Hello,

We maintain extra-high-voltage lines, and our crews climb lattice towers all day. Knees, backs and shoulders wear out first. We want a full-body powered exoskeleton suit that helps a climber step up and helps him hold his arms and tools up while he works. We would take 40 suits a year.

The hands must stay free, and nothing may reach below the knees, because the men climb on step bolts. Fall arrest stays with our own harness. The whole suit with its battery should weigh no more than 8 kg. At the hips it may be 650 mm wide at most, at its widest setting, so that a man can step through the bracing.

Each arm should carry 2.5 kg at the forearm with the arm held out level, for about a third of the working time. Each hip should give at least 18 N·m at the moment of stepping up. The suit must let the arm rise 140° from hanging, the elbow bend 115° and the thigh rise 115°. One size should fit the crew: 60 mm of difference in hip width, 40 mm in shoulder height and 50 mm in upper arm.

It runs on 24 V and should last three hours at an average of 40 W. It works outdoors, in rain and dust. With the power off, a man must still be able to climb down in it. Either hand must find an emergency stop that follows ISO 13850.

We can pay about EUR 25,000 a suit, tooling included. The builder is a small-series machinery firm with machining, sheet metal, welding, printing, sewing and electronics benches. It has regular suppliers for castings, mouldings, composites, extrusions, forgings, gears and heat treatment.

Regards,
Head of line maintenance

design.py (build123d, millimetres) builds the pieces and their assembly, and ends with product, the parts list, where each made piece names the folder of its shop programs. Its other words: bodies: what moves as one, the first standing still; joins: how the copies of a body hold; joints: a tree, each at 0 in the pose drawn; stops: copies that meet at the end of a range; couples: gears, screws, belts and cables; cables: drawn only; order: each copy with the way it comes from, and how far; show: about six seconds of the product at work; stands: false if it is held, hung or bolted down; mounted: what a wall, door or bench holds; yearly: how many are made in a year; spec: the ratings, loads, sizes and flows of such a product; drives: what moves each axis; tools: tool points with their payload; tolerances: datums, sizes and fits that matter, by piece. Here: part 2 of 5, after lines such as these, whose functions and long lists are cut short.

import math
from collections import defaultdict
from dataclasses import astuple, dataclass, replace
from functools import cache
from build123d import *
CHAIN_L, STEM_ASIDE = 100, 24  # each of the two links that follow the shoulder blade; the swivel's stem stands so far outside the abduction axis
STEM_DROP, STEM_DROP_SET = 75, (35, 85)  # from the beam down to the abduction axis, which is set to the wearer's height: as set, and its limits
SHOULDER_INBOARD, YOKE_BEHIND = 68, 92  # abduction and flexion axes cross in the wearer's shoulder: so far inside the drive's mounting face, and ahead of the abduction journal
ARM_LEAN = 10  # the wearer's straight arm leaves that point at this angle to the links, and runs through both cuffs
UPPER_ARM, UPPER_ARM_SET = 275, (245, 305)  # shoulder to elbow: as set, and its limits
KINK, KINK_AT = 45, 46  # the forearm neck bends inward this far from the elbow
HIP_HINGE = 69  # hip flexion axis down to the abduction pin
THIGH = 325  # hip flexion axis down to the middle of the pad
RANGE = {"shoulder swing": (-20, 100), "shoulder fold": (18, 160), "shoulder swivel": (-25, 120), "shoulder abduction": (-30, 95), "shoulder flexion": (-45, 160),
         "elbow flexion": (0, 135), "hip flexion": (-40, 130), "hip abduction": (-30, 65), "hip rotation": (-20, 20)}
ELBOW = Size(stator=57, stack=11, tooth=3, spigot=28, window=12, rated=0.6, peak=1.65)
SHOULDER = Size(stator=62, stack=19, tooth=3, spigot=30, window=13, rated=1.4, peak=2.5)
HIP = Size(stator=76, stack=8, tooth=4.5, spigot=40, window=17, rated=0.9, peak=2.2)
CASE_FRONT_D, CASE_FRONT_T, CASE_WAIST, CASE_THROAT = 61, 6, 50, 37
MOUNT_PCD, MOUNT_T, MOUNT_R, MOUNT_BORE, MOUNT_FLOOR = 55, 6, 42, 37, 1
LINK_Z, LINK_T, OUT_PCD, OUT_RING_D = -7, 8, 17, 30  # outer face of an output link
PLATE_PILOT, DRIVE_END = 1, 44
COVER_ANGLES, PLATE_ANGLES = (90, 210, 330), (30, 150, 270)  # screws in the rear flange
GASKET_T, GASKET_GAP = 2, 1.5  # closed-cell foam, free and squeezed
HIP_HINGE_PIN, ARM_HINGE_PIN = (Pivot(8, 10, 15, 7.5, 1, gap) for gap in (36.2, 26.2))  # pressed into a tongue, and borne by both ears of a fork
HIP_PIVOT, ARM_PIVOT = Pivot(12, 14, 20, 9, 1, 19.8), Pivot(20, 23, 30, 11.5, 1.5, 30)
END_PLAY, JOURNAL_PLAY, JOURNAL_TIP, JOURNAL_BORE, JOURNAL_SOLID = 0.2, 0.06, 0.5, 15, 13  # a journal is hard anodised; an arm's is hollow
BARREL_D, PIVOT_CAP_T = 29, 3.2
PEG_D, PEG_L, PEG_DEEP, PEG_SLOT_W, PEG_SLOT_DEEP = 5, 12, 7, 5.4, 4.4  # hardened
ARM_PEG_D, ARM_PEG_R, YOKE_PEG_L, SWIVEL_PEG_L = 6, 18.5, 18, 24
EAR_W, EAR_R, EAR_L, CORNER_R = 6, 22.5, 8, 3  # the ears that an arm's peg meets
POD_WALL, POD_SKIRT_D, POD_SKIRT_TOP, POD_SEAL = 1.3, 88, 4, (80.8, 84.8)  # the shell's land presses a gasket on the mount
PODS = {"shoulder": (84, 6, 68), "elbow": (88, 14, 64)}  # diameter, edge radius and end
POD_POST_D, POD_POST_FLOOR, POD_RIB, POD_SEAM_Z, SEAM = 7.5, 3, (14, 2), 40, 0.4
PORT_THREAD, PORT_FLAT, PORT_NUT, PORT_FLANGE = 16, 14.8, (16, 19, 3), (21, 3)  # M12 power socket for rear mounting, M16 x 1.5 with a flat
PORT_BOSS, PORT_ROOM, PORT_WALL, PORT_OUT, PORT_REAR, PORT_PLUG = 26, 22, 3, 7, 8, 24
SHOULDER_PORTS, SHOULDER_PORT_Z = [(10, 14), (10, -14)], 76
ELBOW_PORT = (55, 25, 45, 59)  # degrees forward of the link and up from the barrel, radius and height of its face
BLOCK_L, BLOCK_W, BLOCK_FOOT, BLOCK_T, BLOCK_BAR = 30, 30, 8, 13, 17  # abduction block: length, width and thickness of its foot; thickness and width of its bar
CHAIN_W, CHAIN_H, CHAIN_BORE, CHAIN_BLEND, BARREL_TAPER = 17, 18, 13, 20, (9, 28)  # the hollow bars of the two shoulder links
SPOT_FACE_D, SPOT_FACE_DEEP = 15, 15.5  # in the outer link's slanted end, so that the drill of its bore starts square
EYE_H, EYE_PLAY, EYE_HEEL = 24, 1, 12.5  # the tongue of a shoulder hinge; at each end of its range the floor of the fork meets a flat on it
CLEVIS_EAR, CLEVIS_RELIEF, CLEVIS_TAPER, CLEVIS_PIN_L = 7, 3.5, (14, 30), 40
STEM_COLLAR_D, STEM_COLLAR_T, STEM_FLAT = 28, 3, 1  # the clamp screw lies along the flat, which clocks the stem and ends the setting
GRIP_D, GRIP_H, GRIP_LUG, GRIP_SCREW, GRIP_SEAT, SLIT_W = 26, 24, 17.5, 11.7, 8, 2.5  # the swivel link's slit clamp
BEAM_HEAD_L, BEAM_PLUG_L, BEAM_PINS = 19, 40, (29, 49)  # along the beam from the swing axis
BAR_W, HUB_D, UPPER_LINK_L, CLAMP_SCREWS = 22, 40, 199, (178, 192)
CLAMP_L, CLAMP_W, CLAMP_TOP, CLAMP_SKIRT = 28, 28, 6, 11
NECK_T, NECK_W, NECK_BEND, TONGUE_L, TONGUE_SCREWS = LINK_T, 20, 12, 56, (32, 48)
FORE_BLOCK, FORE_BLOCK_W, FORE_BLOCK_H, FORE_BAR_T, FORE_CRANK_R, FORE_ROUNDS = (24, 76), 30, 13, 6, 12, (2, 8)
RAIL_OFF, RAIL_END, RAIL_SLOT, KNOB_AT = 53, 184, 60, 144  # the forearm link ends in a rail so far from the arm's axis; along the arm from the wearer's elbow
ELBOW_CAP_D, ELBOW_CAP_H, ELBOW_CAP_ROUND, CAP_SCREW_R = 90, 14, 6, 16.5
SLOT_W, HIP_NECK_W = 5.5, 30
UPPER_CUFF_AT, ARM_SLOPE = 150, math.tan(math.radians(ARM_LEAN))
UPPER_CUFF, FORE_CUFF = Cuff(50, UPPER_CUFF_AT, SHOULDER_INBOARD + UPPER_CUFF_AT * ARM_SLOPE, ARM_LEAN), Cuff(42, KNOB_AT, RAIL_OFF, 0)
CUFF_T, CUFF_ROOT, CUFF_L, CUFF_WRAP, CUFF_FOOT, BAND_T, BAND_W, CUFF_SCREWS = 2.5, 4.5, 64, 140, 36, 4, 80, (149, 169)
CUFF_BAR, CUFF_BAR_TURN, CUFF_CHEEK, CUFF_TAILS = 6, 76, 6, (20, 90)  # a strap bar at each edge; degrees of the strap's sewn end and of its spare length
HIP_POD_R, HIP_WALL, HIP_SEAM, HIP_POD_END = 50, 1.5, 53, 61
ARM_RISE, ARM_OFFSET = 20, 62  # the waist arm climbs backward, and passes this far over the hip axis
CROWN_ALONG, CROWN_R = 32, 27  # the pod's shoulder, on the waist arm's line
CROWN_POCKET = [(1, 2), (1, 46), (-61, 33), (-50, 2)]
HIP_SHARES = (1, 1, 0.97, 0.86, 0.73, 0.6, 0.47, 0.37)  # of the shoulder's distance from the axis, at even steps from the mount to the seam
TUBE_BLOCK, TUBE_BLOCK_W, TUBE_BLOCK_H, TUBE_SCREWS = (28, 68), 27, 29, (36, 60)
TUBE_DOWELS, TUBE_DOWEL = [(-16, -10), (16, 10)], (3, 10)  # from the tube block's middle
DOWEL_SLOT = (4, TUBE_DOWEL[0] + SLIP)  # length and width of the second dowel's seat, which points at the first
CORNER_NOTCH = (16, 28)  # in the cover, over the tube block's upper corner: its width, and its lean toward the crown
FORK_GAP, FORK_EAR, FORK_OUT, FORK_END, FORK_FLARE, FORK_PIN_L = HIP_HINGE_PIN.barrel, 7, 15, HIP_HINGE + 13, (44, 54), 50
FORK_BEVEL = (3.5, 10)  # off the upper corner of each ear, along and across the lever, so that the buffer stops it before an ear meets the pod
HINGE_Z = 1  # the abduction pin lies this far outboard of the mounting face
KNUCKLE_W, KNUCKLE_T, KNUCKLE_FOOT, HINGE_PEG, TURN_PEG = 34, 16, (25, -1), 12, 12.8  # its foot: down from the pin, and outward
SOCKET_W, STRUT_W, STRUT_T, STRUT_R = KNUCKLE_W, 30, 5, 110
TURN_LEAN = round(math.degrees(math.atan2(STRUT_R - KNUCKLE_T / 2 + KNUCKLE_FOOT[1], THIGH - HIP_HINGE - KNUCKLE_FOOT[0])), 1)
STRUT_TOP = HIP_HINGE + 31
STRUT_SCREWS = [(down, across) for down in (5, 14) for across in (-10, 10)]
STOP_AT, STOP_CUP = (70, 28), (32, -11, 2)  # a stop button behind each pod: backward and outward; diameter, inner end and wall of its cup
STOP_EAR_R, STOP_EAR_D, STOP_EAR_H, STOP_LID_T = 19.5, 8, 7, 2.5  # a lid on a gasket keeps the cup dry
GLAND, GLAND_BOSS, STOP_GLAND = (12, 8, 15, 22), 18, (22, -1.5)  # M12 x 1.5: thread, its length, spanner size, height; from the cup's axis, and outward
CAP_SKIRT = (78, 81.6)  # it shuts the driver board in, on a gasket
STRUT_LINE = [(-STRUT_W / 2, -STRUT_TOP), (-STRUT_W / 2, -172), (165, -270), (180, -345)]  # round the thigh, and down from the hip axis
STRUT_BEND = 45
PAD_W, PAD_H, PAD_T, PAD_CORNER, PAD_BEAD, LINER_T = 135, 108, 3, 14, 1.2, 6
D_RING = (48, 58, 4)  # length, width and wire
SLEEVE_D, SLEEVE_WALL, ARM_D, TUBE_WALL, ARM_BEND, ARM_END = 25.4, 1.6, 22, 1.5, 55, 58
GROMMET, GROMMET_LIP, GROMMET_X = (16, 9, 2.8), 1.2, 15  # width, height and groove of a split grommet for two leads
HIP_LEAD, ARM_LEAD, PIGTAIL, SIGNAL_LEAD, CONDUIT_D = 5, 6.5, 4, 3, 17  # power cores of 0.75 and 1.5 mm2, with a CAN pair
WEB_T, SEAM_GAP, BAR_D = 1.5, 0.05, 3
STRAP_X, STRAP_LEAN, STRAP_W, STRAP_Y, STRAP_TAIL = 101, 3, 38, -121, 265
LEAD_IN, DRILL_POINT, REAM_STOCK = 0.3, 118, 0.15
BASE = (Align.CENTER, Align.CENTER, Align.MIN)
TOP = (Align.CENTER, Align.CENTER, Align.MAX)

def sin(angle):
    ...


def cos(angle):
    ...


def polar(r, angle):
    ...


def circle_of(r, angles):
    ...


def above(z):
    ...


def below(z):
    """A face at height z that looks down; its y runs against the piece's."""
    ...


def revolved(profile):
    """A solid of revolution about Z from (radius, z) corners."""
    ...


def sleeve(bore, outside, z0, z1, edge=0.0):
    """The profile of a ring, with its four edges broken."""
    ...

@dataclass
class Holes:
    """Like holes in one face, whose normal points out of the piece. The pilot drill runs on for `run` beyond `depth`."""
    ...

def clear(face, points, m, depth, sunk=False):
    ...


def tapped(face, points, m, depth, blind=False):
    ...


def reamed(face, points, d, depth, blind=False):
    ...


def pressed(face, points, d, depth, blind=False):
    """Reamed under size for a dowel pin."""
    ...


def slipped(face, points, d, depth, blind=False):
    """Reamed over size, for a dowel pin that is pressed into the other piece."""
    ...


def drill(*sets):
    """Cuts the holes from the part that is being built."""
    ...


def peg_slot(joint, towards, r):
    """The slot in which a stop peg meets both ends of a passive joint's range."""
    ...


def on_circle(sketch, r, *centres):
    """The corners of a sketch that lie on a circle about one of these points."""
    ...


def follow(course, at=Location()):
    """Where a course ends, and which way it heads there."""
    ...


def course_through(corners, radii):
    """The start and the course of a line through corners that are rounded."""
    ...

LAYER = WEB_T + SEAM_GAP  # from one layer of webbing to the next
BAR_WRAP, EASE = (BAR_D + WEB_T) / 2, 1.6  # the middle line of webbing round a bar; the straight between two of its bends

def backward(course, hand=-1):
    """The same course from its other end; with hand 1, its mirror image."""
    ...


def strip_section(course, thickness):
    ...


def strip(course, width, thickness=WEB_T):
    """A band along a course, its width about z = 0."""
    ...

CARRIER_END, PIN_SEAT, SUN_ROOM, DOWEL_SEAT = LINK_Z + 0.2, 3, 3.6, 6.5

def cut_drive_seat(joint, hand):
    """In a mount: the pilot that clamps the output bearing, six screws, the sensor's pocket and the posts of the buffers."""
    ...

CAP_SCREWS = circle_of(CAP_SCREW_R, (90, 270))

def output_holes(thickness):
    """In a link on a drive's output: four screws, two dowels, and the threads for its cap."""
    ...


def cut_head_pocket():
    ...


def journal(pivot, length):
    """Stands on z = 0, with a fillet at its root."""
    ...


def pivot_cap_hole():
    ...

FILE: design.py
def pivot_cap_profile(pivot):
    r = pivot.d / 2 + 4
    return [(0, 0), (r, 0), (r, PIVOT_CAP_T - 1), (r - 1, PIVOT_CAP_T), (0, PIVOT_CAP_T)]


@cache
def make_pivot_cap(pivot):
    """Screwed to a journal's end, it keeps the barrel on."""
    with BuildPart() as cap:
        add(revolved(pivot_cap_profile(pivot)))
        drill(pivot_cap_hole())
    return cap.part


# ================================================================ arm
BEAM_FLAT, BEAM_PLUG_D = EYE_H / 2, SLEEVE_D - 2 * SLEEVE_WALL - 0.1
BEAM_PLUG_END = Plane((-BEAM_HEAD_L - BEAM_PLUG_L, 0, 0), (0, 1, 0), (-1, 0, 0))
EYE_R = CHAIN_W / 2
CLEVIS_FLOOR = EYE_R + EYE_PLAY
EYE_TURN = math.degrees(math.acos(EYE_R / math.hypot(CLEVIS_FLOOR, EYE_R)) - math.atan2(EYE_R, CLEVIS_FLOOR))  # a fork turns so far past a flat before its floor meets it


def eye_flat(angle, way, length=EYE_HEEL):
    """Both ends of the flat on a tongue that stops a fork which turns this way, at this angle."""
    at = Rot(0, 0, angle - way * EYE_TURN)
    return [tuple((at * Pos(EYE_R, way * along)).position)[:2] for along in (0, length)]


def eye_hole():
    return pressed(above(EYE_H / 2), [(0, 0)], ARM_HINGE_PIN.d, EYE_H)


def beam_end_holes():
    return [eye_hole(), Holes(BEAM_PLUG_END, [(0, 0)], 18, BEAM_PLUG_L - 3, blind=True), Holes(Plane.XZ.offset(BEAM_FLAT), [(-x, 0) for x in BEAM_PINS], 4, 2 * BEAM_FLAT)]


def beam_head():
    low, high = RANGE["shoulder swing"]
    front, rear = eye_flat(low, -1, EYE_R + 1), eye_flat(high, 1)
    with BuildSketch() as head:
        Polygon((0, 0), *rear, (2 - BEAM_HEAD_L, BEAM_FLAT), (-BEAM_HEAD_L, BEAM_FLAT), (-BEAM_HEAD_L, -BEAM_FLAT), *front[::-1], align=None)
        fillet(head.vertices().sort_by_distance((*rear[1], 0))[0], 1.5 * CORNER_R)
        Circle(EYE_R)
    return head.sketch


@cache
def make_beam_end():
    """The tongue of the swing hinge. Its plug is bonded and pinned in the beam; turned over, it serves the other side."""
    with BuildPart() as end:
        extrude(beam_head(), amount=BEAM_FLAT, both=True)
        with Locations(BEAM_PLUG_END):
            Cylinder(BEAM_PLUG_D / 2, BEAM_PLUG_L, align=TOP)
        chamfer(end.edges().group_by(Axis.X)[0], JOURNAL_TIP)
        drill(*beam_end_holes())
    return end.part


CLEVIS_H = ARM_HINGE_PIN.barrel + 2 * CLEVIS_EAR


def inner_link_holes():
    return [reamed(above(CLEVIS_H / 2), [(0, 0), (CHAIN_L, 0)], ARM_HINGE_PIN.bush, CLEVIS_H), Holes(Plane.YZ.offset(CHAIN_L - CLEVIS_FLOOR), [(0, 0)], CHAIN_BORE, CHAIN_L - 2 * CLEVIS_FLOOR)]


def inner_link_side():
    """A fork at each end; the corners of its gap are relieved, so that they are round and its floor is flat."""
    half = [(-EYE_R, CLEVIS_H / 2), (CLEVIS_TAPER[0], CLEVIS_H / 2), (CLEVIS_TAPER[1], CHAIN_H / 2)]
    top = half + [(CHAIN_L - x, z) for x, z in half[::-1]]
    with BuildSketch() as side:
        Polygon(*[(x, -z) for x, z in top], *top[::-1], align=None)
        fillet([v for v in side.vertices() if abs(v.Y) < CLEVIS_H / 4], CHAIN_BLEND)
        with Locations((0, 0), (CHAIN_L, 0)):
            Rectangle(2 * CLEVIS_FLOOR, ARM_HINGE_PIN.barrel, mode=Mode.SUBTRACT)
            with GridLocations(2 * CLEVIS_FLOOR, ARM_HINGE_PIN.barrel - 2 * CLEVIS_RELIEF, 2, 2):
                Circle(CLEVIS_RELIEF, mode=Mode.SUBTRACT)
    return Plane.XZ * side.sketch


@cache
def make_inner_link():
    with BuildPart() as link:
        with BuildSketch():
            with Locations((CHAIN_L / 2, 0)):
                SlotCenterToCenter(CHAIN_L, CHAIN_W)
        extrude(amount=CLEVIS_H / 2, both=True)
        extrude(inner_link_side(), amount=CHAIN_W, both=True, mode=Mode.INTERSECT)
        drill(*inner_link_holes())
    return link.part


def outer_bar():
    """From the swivel along the outer link's bar. It passes beside the fold pin, so that the inner link folds in as far as its range before it meets the bar."""
    corner = Vector(CHAIN_L, 0) - (Rot(0, 0, -RANGE["shoulder fold"][0]) * Pos(CLEVIS_FLOOR, EYE_R)).position
    return 180 + math.degrees(math.atan2(corner.Y, corner.X) - math.asin(EYE_R / corner.length))


OUTER_BAR = Pos(CHAIN_L, 0) * Rot(0, 0, outer_bar())
OUTER_HEEL = eye_flat(-RANGE["shoulder fold"][1], -1)
OUTER_L = (OUTER_BAR.inverse() * Pos(*OUTER_HEEL[1])).position.X
OUTER_END = Plane(OUTER_BAR * Pos(OUTER_L, 0) * Rot(0, 90, 0))
STEM_COLLAR_Z = -ARM_PIVOT.mid - STEM_COLLAR_T


def outer_link_holes():
    top = Plane(OUTER_BAR).offset(ARM_PIVOT.barrel / 2)
    return [eye_hole(), reamed(top, [(0, 0)], ARM_PIVOT.bush, ARM_PIVOT.barrel), pressed(top, [(ARM_PEG_R, 0)], ARM_PEG_D, ARM_PIVOT.barrel),
            Holes(OUTER_END, [(0, 0)], SPOT_FACE_D, SPOT_FACE_DEEP), Holes(OUTER_END.offset(-SPOT_FACE_DEEP), [(0, 0)], CHAIN_BORE, round(OUTER_L - ARM_PEG_R - 10) - SPOT_FACE_DEEP, blind=True)]


def outer_link_plan():
    with BuildSketch() as plan:
        with Locations(OUTER_BAR):
            Rectangle(OUTER_L, CHAIN_W, align=(Align.MIN, Align.CENTER))
        chamfer(plan.vertices().sort_by(Axis.Y)[-1], CHAIN_W - 1)
        Circle(EYE_R)
        with Locations(OUTER_BAR):
            Circle(BARREL_D / 2)
        Polygon((0, 0), (0, CHAIN_W), tuple((OUTER_BAR * Pos(OUTER_L, EYE_R)).position)[:2], *OUTER_HEEL[::-1], align=None)
        fillet([v for v in on_circle(plan, EYE_R) if v.X > 0], CORNER_R)
        fillet([v for v in on_circle(plan, BARREL_D / 2, (CHAIN_L, 0)) if v.X < CHAIN_L], 3 * CORNER_R)
    return plan.sketch


def outer_link_side():
    """The bar runs out into tongue and barrel without a step."""
    top = [(-CHAIN_W, EYE_H / 2), (CLEVIS_TAPER[0], EYE_H / 2), (CLEVIS_TAPER[1], CHAIN_H / 2), (CHAIN_L - BARREL_TAPER[1], CHAIN_H / 2),
           (CHAIN_L - BARREL_TAPER[0], ARM_PIVOT.barrel / 2), (CHAIN_L + CHAIN_W, ARM_PIVOT.barrel / 2)]
    with BuildSketch() as side:
        Polygon(*[(x, -z) for x, z in top], *top[::-1], align=None)
        fillet([v for v in side.vertices() if abs(v.Y) < CHAIN_H / 2 + 1], CHAIN_BLEND)
    return Plane.XZ * side.sketch


@cache
def make_outer_link():
    """From the tongue of the fold hinge to the swivel's barrel. Turned over, it serves the other side."""
    with BuildPart() as link:
        extrude(outer_link_plan(), amount=ARM_PIVOT.barrel / 2, both=True)
        extrude(outer_link_side(), amount=BARREL_D, both=True, mode=Mode.INTERSECT)
        drill(*outer_link_holes())
    return link.part


EAR_TURN = math.degrees(math.asin((EAR_W + ARM_PEG_D) / 2 / ARM_PEG_R))  # from a peg to the ear that it touches


def add_ears(joint, peg, hand):
    """One for each end of a joint's range; at its 0 the peg stands at this angle."""
    low, high = RANGE[joint]
    for angle in (peg + low - EAR_TURN, peg + high + EAR_TURN):
        with Locations(Rot(0, 0, hand * angle) * Pos(EAR_R / 2, 0)):
            SlotOverall(EAR_R, EAR_W)


STEM_END = -STEM_DROP_SET[1] - GRIP_H / 2
STEM_ROOT = above(-ARM_PIVOT.mid)


def stem_holes():
    return [tapped(STEM_ROOT.offset(ARM_PIVOT.journal), [(0, 0)], 5, JOURNAL_SOLID - 2), Holes(below(STEM_END), [(0, 0)], JOURNAL_BORE, ARM_PIVOT.mid - JOURNAL_SOLID - STEM_END, blind=True)]


def stem_flat():
    with BuildSketch() as flat:
        with Locations((ARM_PIVOT.d / 2 - STEM_FLAT + CORNER_R, -sum(STEM_DROP_SET) / 2)):
            SlotCenterToCenter(STEM_DROP_SET[1] - STEM_DROP_SET[0], 2 * CORNER_R, rotation=90)
    return Plane.XZ * flat.sketch


@cache
def make_swivel_stem(hand):
    """Its journal turns in the outer link, and the swivel link is clamped to its shank. x points outward."""
    with BuildPart() as stem:
        with BuildSketch(above(STEM_COLLAR_Z)) as collar:
            Circle(STEM_COLLAR_D / 2)
            add_ears("shoulder swivel", outer_bar() - 90, hand)
            fillet(on_circle(collar, STEM_COLLAR_D / 2), 1.5 * CORNER_R)
        extrude(amount=STEM_COLLAR_T)
        add(below(STEM_COLLAR_Z).location * journal(ARM_PIVOT, STEM_COLLAR_Z - STEM_END))
        add(STEM_ROOT.location * journal(ARM_PIVOT, ARM_PIVOT.journal))
        extrude(stem_flat(), amount=ARM_PIVOT.d, both=True, mode=Mode.SUBTRACT)
        drill(*stem_holes())
    return stem.part


def swivel_link_side(y=0.0):
    return Plane((-STEM_ASIDE, y, 0), (1, 0, 0), (0, -1, 0))


def swivel_link_holes(hand):
    rear = lambda y: Plane((GRIP_SCREW, hand * y, 0), (1, 0, 0), (0, hand, 0))
    return [reamed(above(GRIP_H / 2), [(0, 0)], ARM_PIVOT.d, GRIP_H), reamed(swivel_link_side(-ARM_PIVOT.barrel / 2), [(0, 0)], ARM_PIVOT.bush, ARM_PIVOT.barrel),
            clear(rear(GRIP_SEAT), [(0, 0)], 5, GRIP_SEAT), tapped(rear(0), [(0, 0)], 5, GRIP_D / 2), Holes(rear(GRIP_D / 2), [(0, 0)], 9, GRIP_D / 2 - GRIP_SEAT)]


def swivel_link_plan():
    half = [(-STEM_ASIDE - EAR_R, ARM_PIVOT.barrel / 2), (BARREL_D / 2 - STEM_ASIDE, ARM_PIVOT.barrel / 2), (-CORNER_R, GRIP_D / 2), (GRIP_LUG, GRIP_D / 2)]
    with BuildSketch() as plan:
        Polygon(*[(x, -y) for x, y in half], *half[::-1], align=None)
        fillet(plan.vertices().group_by(Axis.X)[-2], 3 * CORNER_R)
    return plan.sketch


def swivel_link_profile(ears):
    with BuildSketch() as side:
        Circle(BARREL_D / 2)
        Rectangle(STEM_ASIDE + GRIP_LUG, GRIP_H, align=(Align.MIN, Align.CENTER))
        if ears:
            add_ears("shoulder abduction", 180, 1)
        fillet([v for v in side.vertices() if math.hypot(v.X, v.Y) < ARM_PEG_R], CORNER_R if ears else 3 * CORNER_R)
        chamfer(side.vertices().group_by(Axis.X)[-1], 5)
    return side.sketch


@cache
def make_swivel_link(hand):
    """The abduction barrel, beside a slit clamp that slides on the stem to the height of the wearer's shoulder. x points outward."""
    with BuildPart() as link:
        for ears, length in ((True, EAR_L), (False, ARM_PIVOT.barrel)):
            extrude(swivel_link_side(-hand * ARM_PIVOT.barrel / 2) * swivel_link_profile(ears), amount=length, dir=(0, hand, 0))
        extrude(swivel_link_plan(), amount=EAR_R, both=True, mode=Mode.INTERSECT)
        Box(GRIP_LUG, SLIT_W, GRIP_H, align=(Align.MIN, Align.CENTER, Align.CENTER), mode=Mode.SUBTRACT)
        drill(*swivel_link_holes(hand))
    return link.part


BLOCK_REACH, BLOCK_BLEND, BLOCK_ROOT = SHOULDER_INBOARD - MOUNT_T, 5, 8  # the journal is solid so far from its root
BLOCK_SCREWS, BLOCK_DOWELS = ([(across, along) for across in places for along in (6, BLOCK_L - 6)] for places in ((-9.5, 9.5), (0,)))
BLOCK_SOLE = Plane((BLOCK_REACH, 0, 0), (0, -1, 0), (1, 0, 0))


def abduction_block_holes():
    return [tapped(BLOCK_SOLE, BLOCK_SCREWS[::2], 4, 7.5, True), tapped(BLOCK_SOLE, BLOCK_SCREWS[1::2], 4, BLOCK_FOOT), pressed(BLOCK_SOLE, BLOCK_DOWELS[:1], 4, DOWEL_SEAT, True),
            pressed(BLOCK_SOLE, BLOCK_DOWELS[1:], 4, BLOCK_FOOT), pressed(Plane.XY, [(-ARM_PEG_R, 0)], ARM_PEG_D, BLOCK_T),
            Holes(above(ARM_PIVOT.journal), [(0, 0)], JOURNAL_BORE, ARM_PIVOT.journal - BLOCK_ROOT, blind=True), tapped(above(BLOCK_ROOT), [(0, 0)], 5, BLOCK_ROOT + BLOCK_T / 2, True)]


def block_relief():
    with BuildSketch() as relief:
        with Locations((BLOCK_REACH - BLOCK_FOOT, -BLOCK_T)):
            RectangleRounded(2 * BLOCK_REACH, 2 * BLOCK_L, BLOCK_BLEND, align=(Align.MAX, Align.MAX))
    return Plane.XZ * relief.sketch


@cache
def make_abduction_block():
    """A yoke behind the wearer's shoulder: its journal points straight away from the shoulder's centre, and its foot lies on the shoulder mount. x points outward, z backward."""
    heel = BLOCK_REACH - BLOCK_FOOT - 4
    with BuildPart() as block:
        with BuildSketch() as plan:
            Circle(ARM_PIVOT.flange / 2)
            side = [(0, BLOCK_BAR / 2), (heel - 6, BLOCK_BAR / 2), (heel, BLOCK_W / 2), (BLOCK_REACH, BLOCK_W / 2)]
            Polygon(*[(x, -y) for x, y in side], *side[::-1], align=None)
            SlotCenterToCenter(2 * ARM_PEG_R, 2 * ARM_PEG_D)
            fillet([v for v in plan.vertices() if abs(v.X - side[1][0]) < 0.01] + [v for v in on_circle(plan, ARM_PIVOT.flange / 2) if v.X < 0], 2 * CORNER_R)
            fillet([v for v in on_circle(plan, ARM_PIVOT.flange / 2) if v.X > 0], 3 * CHAIN_BLEND)  # the bar's twist enters the hub over its whole width
        extrude(amount=-BLOCK_L)
        extrude(block_relief(), amount=BLOCK_W, both=True, mode=Mode.SUBTRACT)
        add(journal(ARM_PIVOT, ARM_PIVOT.journal))
        drill(*abduction_block_holes())
    return block.part


def shoulder_mount_holes(hand):
    screws, dowels = ([(across, hand * (YOKE_BEHIND - along)) for across, along in points] for points in (BLOCK_SCREWS, BLOCK_DOWELS))
    return [clear(Plane.XY, screws, 4, MOUNT_T, sunk=True), slipped(Plane.XY, dowels, 4, MOUNT_T)]


@cache
def make_shoulder_mount(hand):
    """x points down the arm; the stalk runs backward to the abduction block."""
    with BuildPart() as mount:
        extrude(Rot(0, 0, hand * 90) * lollipop(MOUNT_R, YOKE_BEHIND, BLOCK_W), amount=MOUNT_T, dir=(0, 0, -1))
        cut_drive_seat("shoulder flexion", hand)
        drill(*shoulder_mount_holes(hand))
    return mount.part


def lollipop(r, length, width, way=1):
    """A round hub with a bar along x."""
    with BuildSketch() as outline:
        Circle(r)
        with Locations((way * length / 2, 0)):
            RectangleRounded(length, width, 3)
        fillet(on_circle(outline, r), 12)
    return outline.sketch


def upper_link_holes():
    face = above(LINK_Z)
    return [*output_holes(LINK_T), tapped(face, [(x, 0) for x in CLAMP_SCREWS], 5, LINK_T), tapped(face, [(x, 0) for x in CUFF_SCREWS], 4, LINK_T)]


@cache
def make_upper_link():
    with BuildPart() as link:
        extrude(above(LINK_Z) * lollipop(HUB_D / 2, UPPER_LINK_L, BAR_W), amount=LINK_T, dir=(0, 0, -1))
        with BuildSketch(above(LINK_Z)):
            with Locations((63, 0), (112, 0)):
                SlotOverall(42, 11)
        extrude(amount=-LINK_T, mode=Mode.SUBTRACT)
        cut_head_pocket()
        drill(*upper_link_holes())
    return link.part


@cache
def make_elbow_link(hand):
    """Slides on the upper link to set the arm's length; its ring carries the elbow drive."""
    far, near = CLAMP_SCREWS[0] - UPPER_ARM_SET[1], CLAMP_SCREWS[1] - UPPER_ARM_SET[0]
    with BuildPart() as link:
        extrude(lollipop(MOUNT_R, 12 - far, BAR_W, -1), amount=MOUNT_T, dir=(0, 0, -1))
        with BuildSketch():
            with Locations(((far + near) / 2, 0)):
                SlotCenterToCenter(near - far, SLOT_W)
        extrude(amount=-MOUNT_T, mode=Mode.SUBTRACT)
        cut_drive_seat("elbow flexion", hand)
    return link.part


def link_clamp_holes():
    return [clear(above(CLAMP_TOP), [(x - sum(CLAMP_SCREWS) / 2, 0) for x in CLAMP_SCREWS], 5, CLAMP_TOP)]


@cache
def make_link_clamp():
    """Presses the elbow link onto the upper link; its skirts keep the two in line."""
    with BuildPart() as clamp:
        with BuildSketch(above(-CLAMP_SKIRT)):
            RectangleRounded(CLAMP_L, CLAMP_W, 2)
        extrude(amount=CLAMP_SKIRT + CLAMP_TOP)
        Box(CLAMP_L, BAR_W + 0.2, CLAMP_SKIRT, align=TOP, mode=Mode.SUBTRACT)
        drill(*link_clamp_holes())
    return clamp.part


NECK_MID = LINK_Z - NECK_T / 2
FOREARM = Pos(KINK_AT, 0, NECK_MID) * Rot(0, KINK, 0)  # x along the forearm link, on the middle of the neck's tongue
NECK_LINE = course_through([(-HUB_D / 2, NECK_MID), (KINK_AT, NECK_MID), (KINK_AT + TONGUE_L * cos(KINK), NECK_MID - TONGUE_L * sin(KINK))], [NECK_BEND + NECK_T / 2])


def flank_faces(at, width):
    return [Plane(at * Pos(0, way * width / 2) * Rot(-90 * way, 0, 0)) for way in (1, -1)]


TONGUE_POINTS = [(x, 0) for x in TONGUE_SCREWS]


def neck_holes():
    tongue = Plane(FOREARM * Pos(0, 0, NECK_T / 2))
    return [*output_holes(NECK_T), tapped(tongue, TONGUE_POINTS, 4, NECK_T),
            *(tapped(face, TONGUE_POINTS, 3, 6, True) for face in flank_faces(FOREARM, NECK_W))]


def neck_plan():
    return lollipop(HUB_D / 2, 2 * KINK_AT + TONGUE_L, NECK_W)


@cache
def make_forearm_neck():
    start, course = NECK_LINE
    with BuildPart() as neck:
        extrude(Plane.XZ * start * strip_section(course, NECK_T), amount=HUB_D, both=True)
        extrude(neck_plan(), amount=2 * TONGUE_L, dir=(0, 0, -1), mode=Mode.INTERSECT)
        cut_head_pocket()
        drill(*neck_holes())
    return neck.part


FORE_FOOT = -NECK_T / 2
ELBOW_INBOARD = SHOULDER_INBOARD + UPPER_ARM * ARM_SLOPE + LINK_Z + MOUNT_T  # the wearer's elbow, on the drive's axis
RAIL = FOREARM.inverse() * Pos(0, 0, -ELBOW_INBOARD) * Rot(0, ARM_LEAN, 0) * Pos(0, 0, RAIL_OFF)  # its inner face, along the wearer's forearm


def forearm_link_holes():
    cheek = (FORE_BLOCK_W - NECK_W - 0.4) / 2
    return [clear(above(FORE_FOOT + FORE_BLOCK_H), TONGUE_POINTS, 4, FORE_BLOCK_H - NECK_T, sunk=True), *(clear(face, TONGUE_POINTS, 3, cheek) for face in flank_faces(Location(), FORE_BLOCK_W))]


def rail_outline():
    with BuildSketch() as outline:
        with Locations((RAIL_END, 0)):
            RectangleRounded(RAIL_END, BAR_W, FORE_ROUNDS[1], align=(Align.MAX, Align.CENTER))
        with Locations((KNOB_AT, 0)):
            SlotCenterToCenter(RAIL_SLOT, SLOT_W, mode=Mode.SUBTRACT)
    return outline.sketch


def neck_pocket():
    with BuildSketch() as pocket:
        with Locations((FORE_BLOCK[0], 0)):
            RectangleRounded(2 * (FORE_BLOCK[1] - FORE_BLOCK[0] - 4), NECK_W + 0.4, 4)
    return pocket.sketch

def forearm_link_side():
    level, end = FORE_FOOT + FORE_BAR_T / 2, (RAIL * Pos(RAIL_END, 0, FORE_BAR_T / 2)).position
    crank = end.X - (end.Z - level) / math.tan(math.radians(KINK - ARM_LEAN))
    start, course = course_through([(FORE_BLOCK[0], level), (crank, level), (end.X, end.Z)], [FORE_CRANK_R])
    with BuildSketch() as side:
        with Locations((FORE_BLOCK[0], FORE_FOOT)):
            Rectangle(FORE_BLOCK[1] - FORE_BLOCK[0], FORE_BLOCK_H, align=(Align.MIN, Align.MIN))
        add(start * strip_section(course, FORE_BAR_T))
        fillet(side.vertices().sort_by_distance((FORE_BLOCK[1], FORE_FOOT + FORE_BAR_T, 0))[0], 1.5 * CORNER_R)
    return Plane.XZ * side.sketch


@cache
def make_forearm_link():
    """A block on the neck's tongue, and a bar that is cranked back into line with the wearer's forearm."""
    middle, length = sum(FORE_BLOCK) / 2, FORE_BLOCK[1] - FORE_BLOCK[0]
    with BuildPart() as link:
        extrude(forearm_link_side(), amount=BAR_W, both=True)
        extrude(RAIL * rail_outline(), amount=RAIL_OFF, both=True, mode=Mode.INTERSECT)
        with BuildSketch(above(FORE_FOOT)):
            with Locations((middle, 0)):
                RectangleRounded(length, FORE_BLOCK_W, FORE_ROUNDS[0])
                Rectangle(length / 2, FORE_BLOCK_W, align=(Align.MIN, Align.CENTER))
        extrude(amount=FORE_BLOCK_H)
        extrude(above(FORE_FOOT) * neck_pocket(), amount=NECK_T, mode=Mode.SUBTRACT)
        drill(*forearm_link_holes())
    return link.part


def add_cover_posts(size, top, outside):
    """Three posts that stand on the stator plate; their screws are sunk from outside."""
    points = circle_of(size.bolt_r, COVER_ANGLES)
    with Locations(*[(x, y, size.end) for x, y in points]):
        Cylinder(POD_POST_D / 2, top - size.end, align=BASE)
    drill(Holes(above(outside), points, 5, outside - size.end - POD_POST_FLOOR), clear(above(size.end + POD_POST_FLOOR), points, 2.5, POD_POST_FLOOR))


def port_section(play=0.0):
    """The flat keeps a socket from turning while its nut is tightened from outside."""
    with BuildSketch() as section:
        Circle(PORT_THREAD / 2 + play)
        with Locations((0, PORT_FLAT - PORT_THREAD / 2 + play)):
            Rectangle(PORT_THREAD, PORT_THREAD, align=(Align.CENTER, Align.MIN), mode=Mode.SUBTRACT)
    return section.sketch


def cut_ports(faces, room):
    for face in faces:
        extrude(face * port_section(0.2), amount=PORT_WALL, dir=-face.z_dir, mode=Mode.SUBTRACT)
        drill(Holes(face.offset(-PORT_WALL), [(0, 0)], PORT_ROOM, room))


SHOULDER_PORT_FACES = [Plane((x, y, SHOULDER_PORT_Z)) for x, y in SHOULDER_PORTS]


def elbow_port_face(hand):
    forward, up, r, z = ELBOW_PORT
    return Plane(Rot(0, 0, hand * forward) * Pos(r, 0, z) * Rot(0, 90 - up, 0))


def pod_shell(joint, size, faces, way_out):
    """The black cover of an arm drive. The mount's stalk leaves its skirt through a notch at this angle, and so wide."""
    (d, edge, end), (angle, notch) = PODS[joint], way_out
    with BuildPart() as shell:
        Cylinder(d / 2, end, align=BASE)
        fillet(shell.edges().group_by(Axis.Z)[-1], edge)
        add(revolved([(0, -MOUNT_T), (POD_SKIRT_D / 2, -MOUNT_T), (POD_SKIRT_D / 2, POD_SKIRT_TOP), (d / 2 - 1, POD_SKIRT_TOP + 4), (0, POD_SKIRT_TOP + 4)]))
        add(revolved(sleeve(d - 2 * SEAM, d + 2, POD_SEAM_Z, POD_SEAM_Z + 2 * SEAM)), mode=Mode.SUBTRACT)
        with BuildSketch(above(2)):  # a rib down each side
            RectangleRounded(POD_RIB[0], d + 2 * POD_RIB[1], POD_RIB[1])
        extrude(amount=end - edge - 4)
        with Locations(*faces):
            Cylinder(PORT_BOSS / 2, 15, align=TOP)
        with BuildPart(mode=Mode.SUBTRACT) as room:
            with Locations((0, 0, POD_SKIRT_TOP)):
                Cylinder(d / 2 - POD_WALL, end - POD_SKIRT_TOP - POD_WALL, align=BASE)
            fillet(room.edges().group_by(Axis.Z)[-1], edge - POD_WALL)
            land, skirt = (seal / 2 for seal in POD_SEAL)
            add(revolved([(0, -MOUNT_T), (skirt, -MOUNT_T), (skirt, GASKET_GAP), (land, GASKET_GAP), (land, POD_SKIRT_TOP), (0, POD_SKIRT_TOP)]))
        with Locations(Rot(0, 0, angle) * Pos(MOUNT_R, 0, 0.3)):
            Box(20, notch, MOUNT_T + 1, align=TOP, mode=Mode.SUBTRACT)
        add_cover_posts(size, end - POD_WALL + 0.2, end + 1)
        cut_ports(faces, 14)
    return shell.part


@cache
def make_shoulder_shell(hand):
    return pod_shell("shoulder", SHOULDER, SHOULDER_PORT_FACES, (hand * 90, BLOCK_W + 14))


@cache
def make_elbow_shell(hand):
    return pod_shell("elbow", ELBOW, [elbow_port_face(hand)], (0, BAR_W + 14))


POD_GASKET = (POD_SEAL[0] - 3, 2 * MOUNT_R, GASKET_T)
ELBOW_CAP_Z = LINK_Z - NECK_T


@cache
def make_elbow_cap():
    """Covers the neck's hub, its screw heads and the two buffers."""
    end, points = LINK_Z - ELBOW_CAP_H, CAP_SCREWS
    with BuildPart() as cap:
        with Locations((0, 0, LINK_Z)):
            Cylinder(ELBOW_CAP_D / 2, ELBOW_CAP_H, align=TOP)
        fillet(cap.edges().group_by(Axis.Z)[0], ELBOW_CAP_ROUND)
        with BuildPart(mode=Mode.SUBTRACT) as room:
            with Locations((0, 0, LINK_Z)):
                Cylinder(ELBOW_CAP_D / 2 - POD_WALL, ELBOW_CAP_H - POD_WALL, align=TOP)
            fillet(room.edges().group_by(Axis.Z)[0], ELBOW_CAP_ROUND - POD_WALL)
        with Locations((ELBOW_CAP_D / 2, 0, LINK_Z)):
            Box(20, NECK_W + 2, NECK_T + 2.2, align=TOP, mode=Mode.SUBTRACT)
        with Locations(*[(x, y, ELBOW_CAP_Z) for x, y in points]):
            Cylinder(4.75, ELBOW_CAP_Z - end - 0.5, align=TOP)
        drill(Holes(below(end), points, 6.2, ELBOW_CAP_Z - 3 - end), clear(below(ELBOW_CAP_Z - 3), points, 3, 3))
    return cap.part


CUFF_WRAP_R = (CUFF_BAR + WEB_T) / 2


def cuff_bar_r(cuff):
    return math.hypot(cuff.r + WEB_T / 2 + CUFF_WRAP_R, EASE)


def cuff_shell(cuff, foot_z):
    """A part of a tube round the arm, on a foot that lies against the link."""
    across = Plane(cuff.at * Rot(0, 90, 0))
    with BuildPart() as shell:
        with Locations(Plane(cuff.at * Pos(0, 0, CUFF_ROOT - CUFF_T + 1) * Rot(0, 90, 0))):  # the wings thicken toward the foot
            Cylinder(cuff.r + CUFF_T - 1, CUFF_L + 2)
        with BuildSketch(Plane(cuff.at).offset(cuff.r * cos(CUFF_WRAP / 2) + 1.6 * CUFF_T)):
            RectangleRounded(CUFF_L, 2 * cuff.r * sin(CUFF_WRAP / 2), 8)
        extrude(amount=2 * cuff.r, mode=Mode.INTERSECT)
        with Locations((cuff.along + cuff.r * sin(cuff.lean), 0, foot_z)):
            Box(CUFF_FOOT, BAR_W, cuff.inboard + foot_z - cuff.r / 2, align=TOP)
        round_arm = Plane(cuff.at * Rot(0, -90, 0))  # x toward the link
        for way in (1, -1):  # a bar between two cheeks takes each end of the strap
            bar, root = polar(cuff_bar_r(cuff), way * CUFF_BAR_TURN), polar(cuff.r + 1, way * (CUFF_WRAP / 2 - 18))
            with BuildSketch(*(round_arm.offset(side * (STRAP_W + CUFF_CHEEK + 2) / 2) for side in (1, -1))):
                SlotCenterPoint(((bar[0] + root[0]) / 2, (bar[1] + root[1]) / 2), bar, CUFF_BAR + 2)
            extrude(amount=CUFF_CHEEK / 2, both=True)
            with Locations(round_arm.location * Pos(*bar)):
                Cylinder(CUFF_BAR / 2, STRAP_W + 4)
        with Locations(across):
            Cylinder(cuff.r, 2 * CUFF_L, mode=Mode.SUBTRACT)
    return shell.part


UPPER_CUFF_SEAT = LINK_Z - LINK_T - 4


@cache
def make_upper_cuff():
    points = [(x, 0) for x in CUFF_SCREWS]
    with BuildPart() as cuff:
        add(cuff_shell(UPPER_CUFF, LINK_Z - LINK_T))
        with BuildSketch(above(UPPER_CUFF_SEAT)):  # the foot is hollow over its screws
            with Locations((sum(CUFF_SCREWS) / 2, 0)):
                RectangleRounded(CUFF_FOOT - 5, BAR_W - 7, 3)
        extrude(amount=-UPPER_CUFF.r, mode=Mode.SUBTRACT)
        drill(clear(below(UPPER_CUFF_SEAT), points, 4, 4))
        with Locations((CLAMP_SCREWS[0], 0, LINK_Z - LINK_T)):  # room for the tip of the nearer clamp screw
            Cylinder(3.2, 1.5, align=TOP, mode=Mode.SUBTRACT)
    return cuff.part


@cache
def make_forearm_cuff():
    with BuildPart() as cuff:
        add(cuff_shell(FORE_CUFF, 0))
        with BuildSketch():  # keys that run in the link's slot
            with Locations((KNOB_AT - 11, 0), (KNOB_AT + 11, 0)):
                SlotOverall(10, SLOT_W - 0.5)
        extrude(amount=3)
        drill(Holes(Plane.XY, [(KNOB_AT, 0)], 6, 14))
    return cuff.part


def band_course(cuff):
    return [(cuff.r - BAND_T / 2, 350)]


def cuff_strap_line(cuff):
    """Round the arm from bar to bar, and at each of them outward and back onto itself."""
    r, bar = cuff.r + WEB_T / 2, cuff_bar_r(cuff)
    ahead, back = math.degrees(math.asin(EASE / bar)), math.degrees(math.acos((r + LAYER - CUFF_WRAP_R) / bar))
    sewn, spare = ([EASE, (CUFF_WRAP_R, ahead - back - 180), bar * sin(back), (r + LAYER, -tail)] for tail in CUFF_TAILS)
    first = backward(sewn, 1)
    return Rot(0, 0, CUFF_BAR_TURN + ahead) * Pos(r, 0) * Rot(0, 0, 90) * follow(first).inverse(), [*first, (r, 360 - 2 * (CUFF_BAR_TURN + ahead)), *spare]


@cache
def make_cuff_band(cuff):
    return strip(band_course(cuff), BAND_W, BAND_T)


@cache
def make_cuff_strap(cuff):
    """Sewn round one bar of the shell; pulled tight round the other, where hook and loop holds it."""
    return strip(cuff_strap_line(cuff)[1], STRAP_W)


# ================================================================ hip: x points down, y backward on the left side, z outward
def on_arm(hand, along, height=0.0):
    """A place on the waist arm's line: x along it, backward."""
    return Rot(0, 0, hand * (90 + ARM_RISE)) * Pos(along, hand * ARM_OFFSET, height)


def crown(hand, share, less):
    """The pod's outline is its barrel and a smaller circle toward the waist arm: that circle's centre, both radii, and the angles of its tangents."""
    centre = on_arm(hand, CROWN_ALONG).position * share
    big, small = HIP_POD_R - less, CROWN_R - less
    return centre, big, small, math.degrees(math.atan2(centre.Y, centre.X)), math.degrees(math.acos((big - small) / centre.length))


def teardrop(hand):
    centre, big, small, towards, spread = crown(hand, 1, 0)
    barrel = circle_of(big, (towards + spread, towards + 180, towards - spread))
    top = [centre + Vector(*point) for point in circle_of(small, (towards - spread, towards, towards + spread))]
    with BuildSketch() as outline:
        with BuildLine():
            ThreePointArc(*barrel)
            Line(barrel[2], top[0])
            ThreePointArc(*top)
            Line(top[2], barrel[0])
        make_face()
    return outline.sketch


def hip_section(hand, share, less):
    """The same outline higher up, through points at even angles so that the loft doesn't twist."""
    centre, big, small, towards, spread = crown(hand, share, less)
    corner = math.degrees(math.atan2(small * sin(spread), centre.length + small * cos(spread)))

    def radius(a):
        return centre.length * cos(a) + math.sqrt(small**2 - (centre.length * sin(a)) ** 2) if a < corner else big / cos(max(spread - a, 0))

    angles = range(-80, 81, 4)
    with BuildSketch() as section:
        with BuildLine():
            ThreePointArc(*circle_of(big, (towards + angles[-1], towards + 180, towards + angles[0])))
            add(Edge.make_spline([Vector(*polar(radius(abs(a)), towards + a)) for a in angles], parameters=list(angles)))
        make_face()
    return section.sketch


def hip_body(hand, less):
    step = HIP_SEAM / (len(HIP_SHARES) - 1)
    return Solid.make_loft([(above(k * step) * hip_section(hand, share, less)).face().outer_wire() for k, share in enumerate(HIP_SHARES)])


def cover_screw(hand):
    point = (on_arm(hand, CROWN_ALONG - 3) * Pos(0, hand * (CROWN_R - 7))).position
    return point.X, point.Y


def hip_mount_holes(hand):
    x, y = cover_screw(hand)
    return [clear(below(-MOUNT_T), [(x, -y)], 3, MOUNT_T, sunk=True), tapped(Plane(on_arm(hand, 0)), [(along, 0) for along in TUBE_SCREWS], 5, MOUNT_T),
            pressed(Plane(on_arm(hand, sum(TUBE_BLOCK) / 2, -MOUNT_T) * Rot(180, 0, 0)), [(along, -across) for along, across in TUBE_DOWELS], TUBE_DOWEL[0], MOUNT_T)]


def crown_pocket(hand):
    """Lightens the mount between the drive and the tube block."""
    with BuildSketch() as pocket:
        Polygon(*[(x, hand * y) for x, y in CROWN_POCKET][::hand], align=None)
        Circle(CASE_FRONT_D / 2 + 1, mode=Mode.SUBTRACT)
        fillet(pocket.vertices(), 4)
    return pocket.sketch


@cache
def make_hip_mount(hand):
    with BuildPart() as mount:
        with BuildSketch() as outline:
            add(teardrop(hand))
            with Locations(on_arm(hand, TUBE_BLOCK[1] - 15)):
                RectangleRounded(30, TUBE_BLOCK_W, 4)
            fillet([v for v in outline.vertices() if abs(abs((on_arm(hand, 0).inverse() * Pos(v)).position.Y) - TUBE_BLOCK_W / 2) < 0.01
                    and 45 < (on_arm(hand, 0).inverse() * Pos(v)).position.X < TUBE_BLOCK[1] - 5], 4)
        extrude(amount=MOUNT_T, dir=(0, 0, -1))
        cut_drive_seat("hip flexion", hand)
        extrude(crown_pocket(hand), amount=MOUNT_T - MOUNT_FLOOR, dir=(0, 0, -1), mode=Mode.SUBTRACT)
        drill(*hip_mount_holes(hand))
    return mount.part


TUBE_BLOCK_L, TUBE_BLOCK_BORE = TUBE_BLOCK[1] - TUBE_BLOCK[0], ARM_D + 0.1
TUBE_SOLE = Plane((-TUBE_BLOCK_W / 2, 0, TUBE_BLOCK_L / 2), (0, 0, 1), (-1, 0, 0))
SOLE_DOWELS, SOLE_DEEP = [(along, -across) for along, across in TUBE_DOWELS], TUBE_DOWEL[1] - MOUNT_T + 0.2


def tube_block_holes():
    crown = Plane((TUBE_BLOCK_H - TUBE_BLOCK_W / 2, 0, 0), (0, 0, 1), (1, 0, 0))
    return [clear(crown, [(along - TUBE_BLOCK[0], 0) for along in TUBE_SCREWS], 5, TUBE_BLOCK_H), slipped(TUBE_SOLE, SOLE_DOWELS[:1], TUBE_DOWEL[0], SOLE_DEEP, True)]


def dowel_slot():
    """It takes up the scatter of the dowels' distance; its flanks carry their couple."""
    (x0, y0), (x, y) = SOLE_DOWELS
    with BuildSketch() as slot:
        with Locations((x, y)):
            SlotOverall(*DOWEL_SLOT, rotation=math.degrees(math.atan2(y - y0, x - x0)))
    return TUBE_SOLE * slot.sketch


def tube_block_section(more=0.0):
    """About the tube's axis; its crown is flat under the screw heads."""
    with BuildSketch() as section:
        with Locations(((TUBE_BLOCK_H - TUBE_BLOCK_W) / 2, 0)):
            Rectangle(TUBE_BLOCK_H + 2 * more, TUBE_BLOCK_W + 2 * more)
        fillet(section.vertices().group_by(Axis.X)[-1], 8.5 + more)
    return section.sketch


@cache
def make_tube_block():
    """Slit along its lower side: its two screws pass through the waist arm and draw the block shut on it. Turned end for end, it serves the other hip."""
    with BuildPart() as block:
        extrude(tube_block_section(), amount=TUBE_BLOCK_L, dir=(0, 0, 1))
        Box(SLIT_W, TUBE_BLOCK_W, TUBE_BLOCK_L, align=(Align.CENTER, Align.MIN, Align.MIN), mode=Mode.SUBTRACT)
        drill(Holes(above(TUBE_BLOCK_L), [(0, 0)], TUBE_BLOCK_BORE, TUBE_BLOCK_L, mouth=TUBE_BLOCK_BORE + 2 * LEAD_IN), *tube_block_holes())
        extrude(dowel_slot(), amount=-SOLE_DEEP, mode=Mode.SUBTRACT)
        chamfer(block.edges(Select.LAST).group_by(Axis.X)[0], LEAD_IN)
    return block.part


def stop_place(hand):
    return Pos(0, hand * STOP_AT[0], STOP_AT[1])


STOP_EARS = circle_of(STOP_EAR_R, (0, 180))


def stop_mouth(hand):
    """The open end of the stop button's cup; z points out of it, and x at an ear."""
    return Pos(0, hand * STOP_AT[0], STOP_CUP[1]) * Rot(0, 0, hand * 50) * Rot(180, 0, 0)


def stop_gland_face(hand):
    return Plane((-STOP_GLAND[0], hand * STOP_AT[0], STOP_GLAND[1]), (0, 1, 0), (-1, 0, 0))


def gland_thread(face):
    return tapped(face, [(0, 0)], GLAND[0], GLAND[1] + 2)


def gland_core(face):
    """The hole is sintered at the thread's core size, and tapped."""
    thread = gland_thread(face)
    return Holes(face, thread.points, thread.pilot, thread.depth)


def stop_flange():
    with BuildSketch() as flange:
        Circle(STOP_CUP[0] / 2)
        SlotCenterToCenter(2 * STOP_EAR_R, STOP_EAR_D)
    return flange.sketch


STOP_GASKET = (STOP_CUP[0] - 2 * STOP_CUP[2] - 0.4, STOP_CUP[0] + 1, GASKET_T)


@cache
def make_stop_lid():
    """Its pilot centres it and the gasket, which it presses until its two collars lie on the cup's ears."""
    pilot = STOP_GASKET[0] - 0.2
    with BuildPart() as lid:
        extrude(above(GASKET_GAP) * stop_flange(), amount=STOP_LID_T)
        add(revolved(sleeve(pilot - 2.4, pilot, -1, GASKET_GAP + 1, LEAD_IN)))
        with Locations(*STOP_EARS):
            Cylinder(2.75, GASKET_GAP, align=BASE)
        drill(clear(above(GASKET_GAP + STOP_LID_T), STOP_EARS, 2.5, GASKET_GAP + STOP_LID_T))
    return lid.part


@cache
def make_hip_cover(hand):
    """Grey shell: a barrel round the drive that rises, next to the body, to a shoulder over the waist arm."""
    (x, y), (cup, floor, wall) = cover_screw(hand), STOP_CUP
    with BuildPart() as cover:
        add(hip_body(hand, 0))
        with Locations(stop_place(hand)):  # dry cup of the stop button
            Cylinder(cup / 2, STOP_AT[1] - floor, align=TOP)
            with Locations((0, -hand * cup / 2)):
                Box(20, 18, STOP_AT[1], align=TOP)
        extrude(stop_mouth(hand) * stop_flange(), amount=-STOP_EAR_H)
        with Locations(stop_gland_face(hand)):
            Cylinder(GLAND_BOSS / 2, STOP_GLAND[0], align=TOP)
        drill(Holes(Plane(stop_place(hand)), [(0, 0)], STOP_D + 0.4, wall), Holes(Plane(stop_place(hand)).offset(-wall), [(0, 0)], cup - 2 * wall, STOP_AT[1] - floor),
              Holes(Plane(stop_mouth(hand)), STOP_EARS, 3.5, 5.5), gland_core(stop_gland_face(hand)))
        add(hip_body(hand, HIP_WALL), mode=Mode.SUBTRACT)
        with BuildSketch(above(HIP_SEAM)):  # deck beside the cap
            add(hip_section(hand, HIP_SHARES[-1], HIP_WALL / 2))
            Circle(HIP_POD_R - HIP_WALL - 0.1, mode=Mode.SUBTRACT)
        extrude(amount=-1.5)
        with Locations((x, y)):
            Cylinder(5.5, 10, align=BASE)
        drill(Holes(below(0), [(x, -y)], 4, 7))
        with Locations(on_arm(hand, TUBE_BLOCK[0] - 1.5, TUBE_BLOCK_W / 2) * Rot(0, -90, 0)):  # way out for the tube block
            add(tube_room(), mode=Mode.SUBTRACT)
        extrude(corner_notch(hand), amount=TUBE_BLOCK_H, mode=Mode.SUBTRACT)
        with Locations(on_arm(hand, TUBE_BLOCK[1] - 12) * Pos(0, -hand * (TUBE_BLOCK_W + HIP_LEAD) / 2)):  # and for the lead, under the block
            Box(24, HIP_LEAD + 2, HIP_LEAD + 1.5, align=BASE, mode=Mode.SUBTRACT)
    return cover.part


def corner_notch(hand):
    """Opens the wall where the tube block's corner and its first screw's head graze it."""
    width, lean = CORNER_NOTCH
    with BuildSketch() as notch:
        SlotOverall(TUBE_BLOCK_L, width, align=(Align.MIN, Align.CENTER))
    return on_arm(hand, TUBE_BLOCK[0], TUBE_BLOCK_W / 2) * Rot(-hand * lean, 0, 0) * notch.sketch


def tube_room():
    with BuildPart() as room:
        extrude(tube_block_section(0.4), amount=TUBE_BLOCK_L + 10, dir=(0, 0, -1))
    return room.part


CAP_GASKET = (CAP_SKIRT[0] - 3, CAP_SKIRT[1] - 0.4, GASKET_T)
CAP_GROMMET = Pos(CAP_SKIRT[1] / 2 - GROMMET[2] / 2, 0, DRIVE_END + GASKET_GAP) * Rot(0, 0, 90)


@cache
def make_hip_cap():
    """Closes the barrel, seals the drive and holds the cover down."""
    r, lip, crest = HIP_POD_R - 1, HIP_POD_R - HIP_WALL - 0.7, HIP_POD_END - 1
    with BuildPart() as cap:
        add(revolved([(0, HIP_POD_END), (r - 10, HIP_POD_END), (r - 9, crest), (r - 4, crest), (r, crest - 4), (r, HIP_SEAM), (lip, HIP_SEAM), (lip, HIP_SEAM - 2), (lip - HIP_WALL, HIP_SEAM - 2),
                      (lip - HIP_WALL, crest - 4), (r - 4.8, crest - HIP_WALL), (r - 10, crest - HIP_WALL), (r - 11, HIP_POD_END - HIP_WALL), (0, HIP_POD_END - HIP_WALL)]))
        add(revolved(sleeve(*CAP_SKIRT, DRIVE_END + GASKET_GAP, crest - 0.5)))
        with Locations(CAP_GROMMET):
            Box(GROMMET[0], 3 * GROMMET[2], GROMMET[1], align=BASE, mode=Mode.SUBTRACT)
        add_cover_posts(HIP, crest - 4, HIP_POD_END)
        add(revolved(sleeve(2 * lip, 2 * HIP_POD_R, DRIVE_END, HIP_SEAM)), mode=Mode.SUBTRACT)
    return cap.part


FORK_W = FORK_GAP + 2 * FORK_EAR
FORK_TOP, FORK_ROOT = LINK_Z - LINK_T, HIP_HINGE - 10
HINGE_FACE = Plane((HIP_HINGE, FORK_W / 2, HINGE_Z), (1, 0, 0), (0, 1, 0))


def hinge_slot():
    """Both ears are cut back for the knuckle's peg. Its ends meet their shoulders only beyond the widest and the narrowest step that a wearer can make."""
    low, high = RANGE["hip abduction"]
    with BuildSketch() as slot:
        add(peg_slot("hip abduction", -(low + high) / 2, HINGE_PEG))
        for angle, way in ((-high, 1), (-(low + high) / 2, 0), (-low, -1)):
            with Locations(Rot(0, 0, angle) * Pos(HINGE_PEG, way * (HINGE_PEG - PEG_D / 2))):
                Rectangle(HINGE_PEG, 2 * HINGE_PEG, align=(Align.MIN, Align.CENTER))
    return HINGE_FACE * slot.sketch


def fork_outline():
    """The block that the ears are cut from, seen along the drive's axis."""
    side = [(FORK_ROOT, FORK_W / 2 - FORK_BEVEL[1]), (FORK_ROOT + FORK_BEVEL[0], FORK_W / 2), (FORK_END, FORK_W / 2)]
    return [*[(x, -y) for x, y in side], *side[::-1]]


def hip_hub_holes():
    return [*output_holes(LINK_T), Holes(HINGE_FACE, [(0, 0)], HIP_HINGE_PIN.bush, FORK_W, "ream")]


@cache
def make_hip_hub():
    """The lever on the hip drive's output, with the fork of the abduction hinge."""
    top = HINGE_Z + FORK_OUT
    side = [(0, HIP_NECK_W / 2), (FORK_FLARE[0], HIP_NECK_W / 2), (FORK_FLARE[1], FORK_W / 2), (FORK_END, FORK_W / 2)]
    with BuildPart() as hub:
        with BuildSketch(above(FORK_TOP)) as outline:
            Circle(HUB_D / 2)
            Polygon(*[(x, -y) for x, y in side], *side[::-1], align=None)
            fillet(on_circle(outline, HUB_D / 2) + [v for v in outline.vertices() if abs(v.X - FORK_FLARE[0]) < 0.01], 6)
            with Locations((FORK_FLARE[0] - 10, 0)):
                SlotOverall(28, 13, mode=Mode.SUBTRACT)
        extrude(amount=LINK_T)
        with BuildSketch(above(LINK_Z)):
            Polygon(*fork_outline(), align=None)
        extrude(amount=top - LINK_Z)
        extrude(above(FORK_TOP) * outline.sketch_local, amount=top - FORK_TOP, dir=(0, 0, 1), mode=Mode.INTERSECT)
        with BuildSketch(above(FORK_TOP)):
            with Locations((FORK_END, 0)):
                RectangleRounded(2 * (FORK_END - FORK_FLARE[1] - 1), FORK_GAP, 4.5)
        extrude(amount=top - FORK_TOP, mode=Mode.SUBTRACT)
        extrude(hinge_slot(), amount=FORK_W, dir=(0, -1, 0), mode=Mode.SUBTRACT)
        cut_head_pocket()
        drill(*hip_hub_holes())
    return hub.part


KNUCKLE = Pos(KNUCKLE_FOOT[0], 0, KNUCKLE_FOOT[1]) * Rot(0, 90 + TURN_LEAN, 0)  # the root of the rotation journal, from the abduction pin
SOCKET = KNUCKLE * Pos(0, 0, HIP_PIVOT.lip) * Rot(0, 180, 0)
KNUCKLE_SIDE = Plane(KNUCKLE.inverse() * Pos(0, KNUCKLE_W / 2) * Rot(-90, 0, 0))
SOCKET_FLANK = Plane(SOCKET.inverse() * Pos(STRUT_TOP - HIP_HINGE, 0, KNUCKLE_T / 2))


def knuckle_holes():
    return [pressed(KNUCKLE_SIDE, [(0, 0)], HIP_HINGE_PIN.d, KNUCKLE_W), pressed(KNUCKLE_SIDE, [(HINGE_PEG, 0)], PEG_D, KNUCKLE_W), pressed(Plane.XY, [(0, -TURN_PEG)], PEG_D, PEG_DEEP, True),
            tapped(above(HIP_PIVOT.journal), [(0, 0)], 5, 10, True)]


@cache
def make_hip_knuckle():
    """From the abduction pin down to the rotation journal, which stands at its origin."""
    with BuildPart() as knuckle:
        with BuildSketch(KNUCKLE_SIDE):
            Circle(KNUCKLE_T / 2)
            Rectangle(2 * KNUCKLE_FOOT[0], KNUCKLE_T, align=(Align.MIN, Align.CENTER))
        extrude(amount=-KNUCKLE_W)
        split(bisect_by=Plane.XY, keep=Keep.BOTTOM)
        add(journal(HIP_PIVOT, HIP_PIVOT.journal))
        drill(*knuckle_holes())
    return knuckle.part


def socket_holes():
    return [reamed(Plane.XY, [(0, 0)], HIP_PIVOT.bush, HIP_PIVOT.barrel), tapped(SOCKET_FLANK, STRUT_SCREWS, 4, 7.5, True)]


def turn_slot():
    return peg_slot("hip rotation", -90, TURN_PEG)


@cache
def make_strut_socket():
    """Turns on the knuckle's journal; its slanted flank carries the strut."""
    with BuildPart() as socket:
        with Locations((-HIP_PIVOT.flange / 2, 0)):
            Box(2 * HIP_PIVOT.flange, SOCKET_W, HIP_PIVOT.barrel, align=(Align.MIN, Align.CENTER, Align.MAX))
        split(bisect_by=SOCKET_FLANK, keep=Keep.BOTTOM)
        extrude(turn_slot(), amount=PEG_SLOT_DEEP, dir=(0, 0, -1), mode=Mode.SUBTRACT)
        drill(*socket_holes())
    return socket.part


# Strut and pad stand about the thigh's axis at the pad's height, x to the wearer's left, z up.
STRUT_MID = STRUT_R + STRUT_T / 2
STRUT_COURSE = course_through(STRUT_LINE, [STRUT_BEND] * 2)


def round_thigh(hand, u, v, r):
    """Where a point of the strut's blank lies once it is rolled; u < 0 stays flat."""
    x, y = polar(r, -math.degrees(u / STRUT_MID)) if u > 0 else (r, -u)
    return Vector(hand * x, y, v + THIGH)


def strut_stations(count):
    """Evenly spaced places along the blank's middle line."""
    start, course = STRUT_COURSE
    lengths = [leg[0] * math.radians(abs(leg[1])) if isinstance(leg, tuple) else leg for leg in course]
    for k in range(count + 1):
        left, at = sum(lengths) * k / count, start
        for leg, length in zip(course, lengths):
            part = min(max(left / length, 0), 1)
            at, left = follow([(leg[0], leg[1] * part) if isinstance(leg, tuple) else leg * part], at), left - length
        yield at


def thigh_face(hand, u, v, r, way=1):
    point = round_thigh(hand, u, v, r)
    return Plane(point, (0, 0, -1), (round_thigh(hand, u, v, r + 1) - point) * way)


def pad_screws():
    end = follow(STRUT_COURSE[1], STRUT_COURSE[0])
    return [tuple((end * Pos(-back, 0)).position)[:2] for back in (10, 48)]


def strut_holes(hand):
    top = clear(thigh_face(hand, *STRUT_LINE[0], STRUT_R + STRUT_T), STRUT_SCREWS, 4, STRUT_T)
    return [top, *(tapped(thigh_face(hand, u, v, STRUT_R + STRUT_T), [(0, 0)], 4, STRUT_T + 0.1) for u, v in pad_screws())]


def strut_band(hand, width, inner, outer, stations):
    """The blank's outline, rolled round the thigh, between two radii."""
    edges = [[(at * Pos(0, side * width / 2)).position for at in stations] for side in (-1, 1)]
    rails = [Edge.make_spline([round_thigh(hand, p.X, p.Y, r) for p in edges[k]], parameters=list(range(len(stations)))) for k, r in ((0, inner), (1, inner), (1, outer), (0, outer))]
    walls = [Face.make_surface_from_curves(a, b) for a, b in zip(rails, rails[1:] + rails[:1])]
    ends = [Face.make_surface_from_curves(Edge.make_line(rails[0] @ t, rails[1] @ t), Edge.make_line(rails[3] @ t, rails[2] @ t)) for t in (0, 1)]
    return Solid(Shell(walls + ends)).fix()


@cache
def make_thigh_strut(hand):
    with BuildPart() as strut:
        extrude(Pos(hand * STRUT_MID, STRUT_W + 5) * Rot(0, 0, -90) * strip_section([STRUT_W + 5, (STRUT_MID, -hand * 120)], STRUT_T), amount=THIGH, dir=(0, 0, 1), both=True)
        add(strut_band(hand, STRUT_W, STRUT_R - 2, STRUT_R + STRUT_T + 3, list(strut_stations(60))), mode=Mode.INTERSECT)
        drill(*strut_holes(hand))
    return strut.part


def before_thigh(hand, angle, r):
    """On the front of the cuff, so many degrees toward the outside: x outward along it, z away from the leg."""
    return Plane((hand * r * sin(angle), -r * cos(angle), 0), (hand * cos(angle), sin(angle), 0), (hand * sin(angle), -cos(angle), 0))


def pad_skin(inner, outer, less):
    with BuildPart() as skin:
        add(revolved(sleeve(2 * inner, 2 * outer, -PAD_H, PAD_H)))
        with BuildSketch(Plane.XZ):
            RectangleRounded(PAD_W - 2 * less, PAD_H - 2 * less, PAD_CORNER - less)
        extrude(amount=2 * STRUT_R, mode=Mode.INTERSECT)
    return skin.part


CATCH_ROOT = -D_RING[0] / 2 + D_RING[2] + 0.8  # the face that the ring's bow pulls on
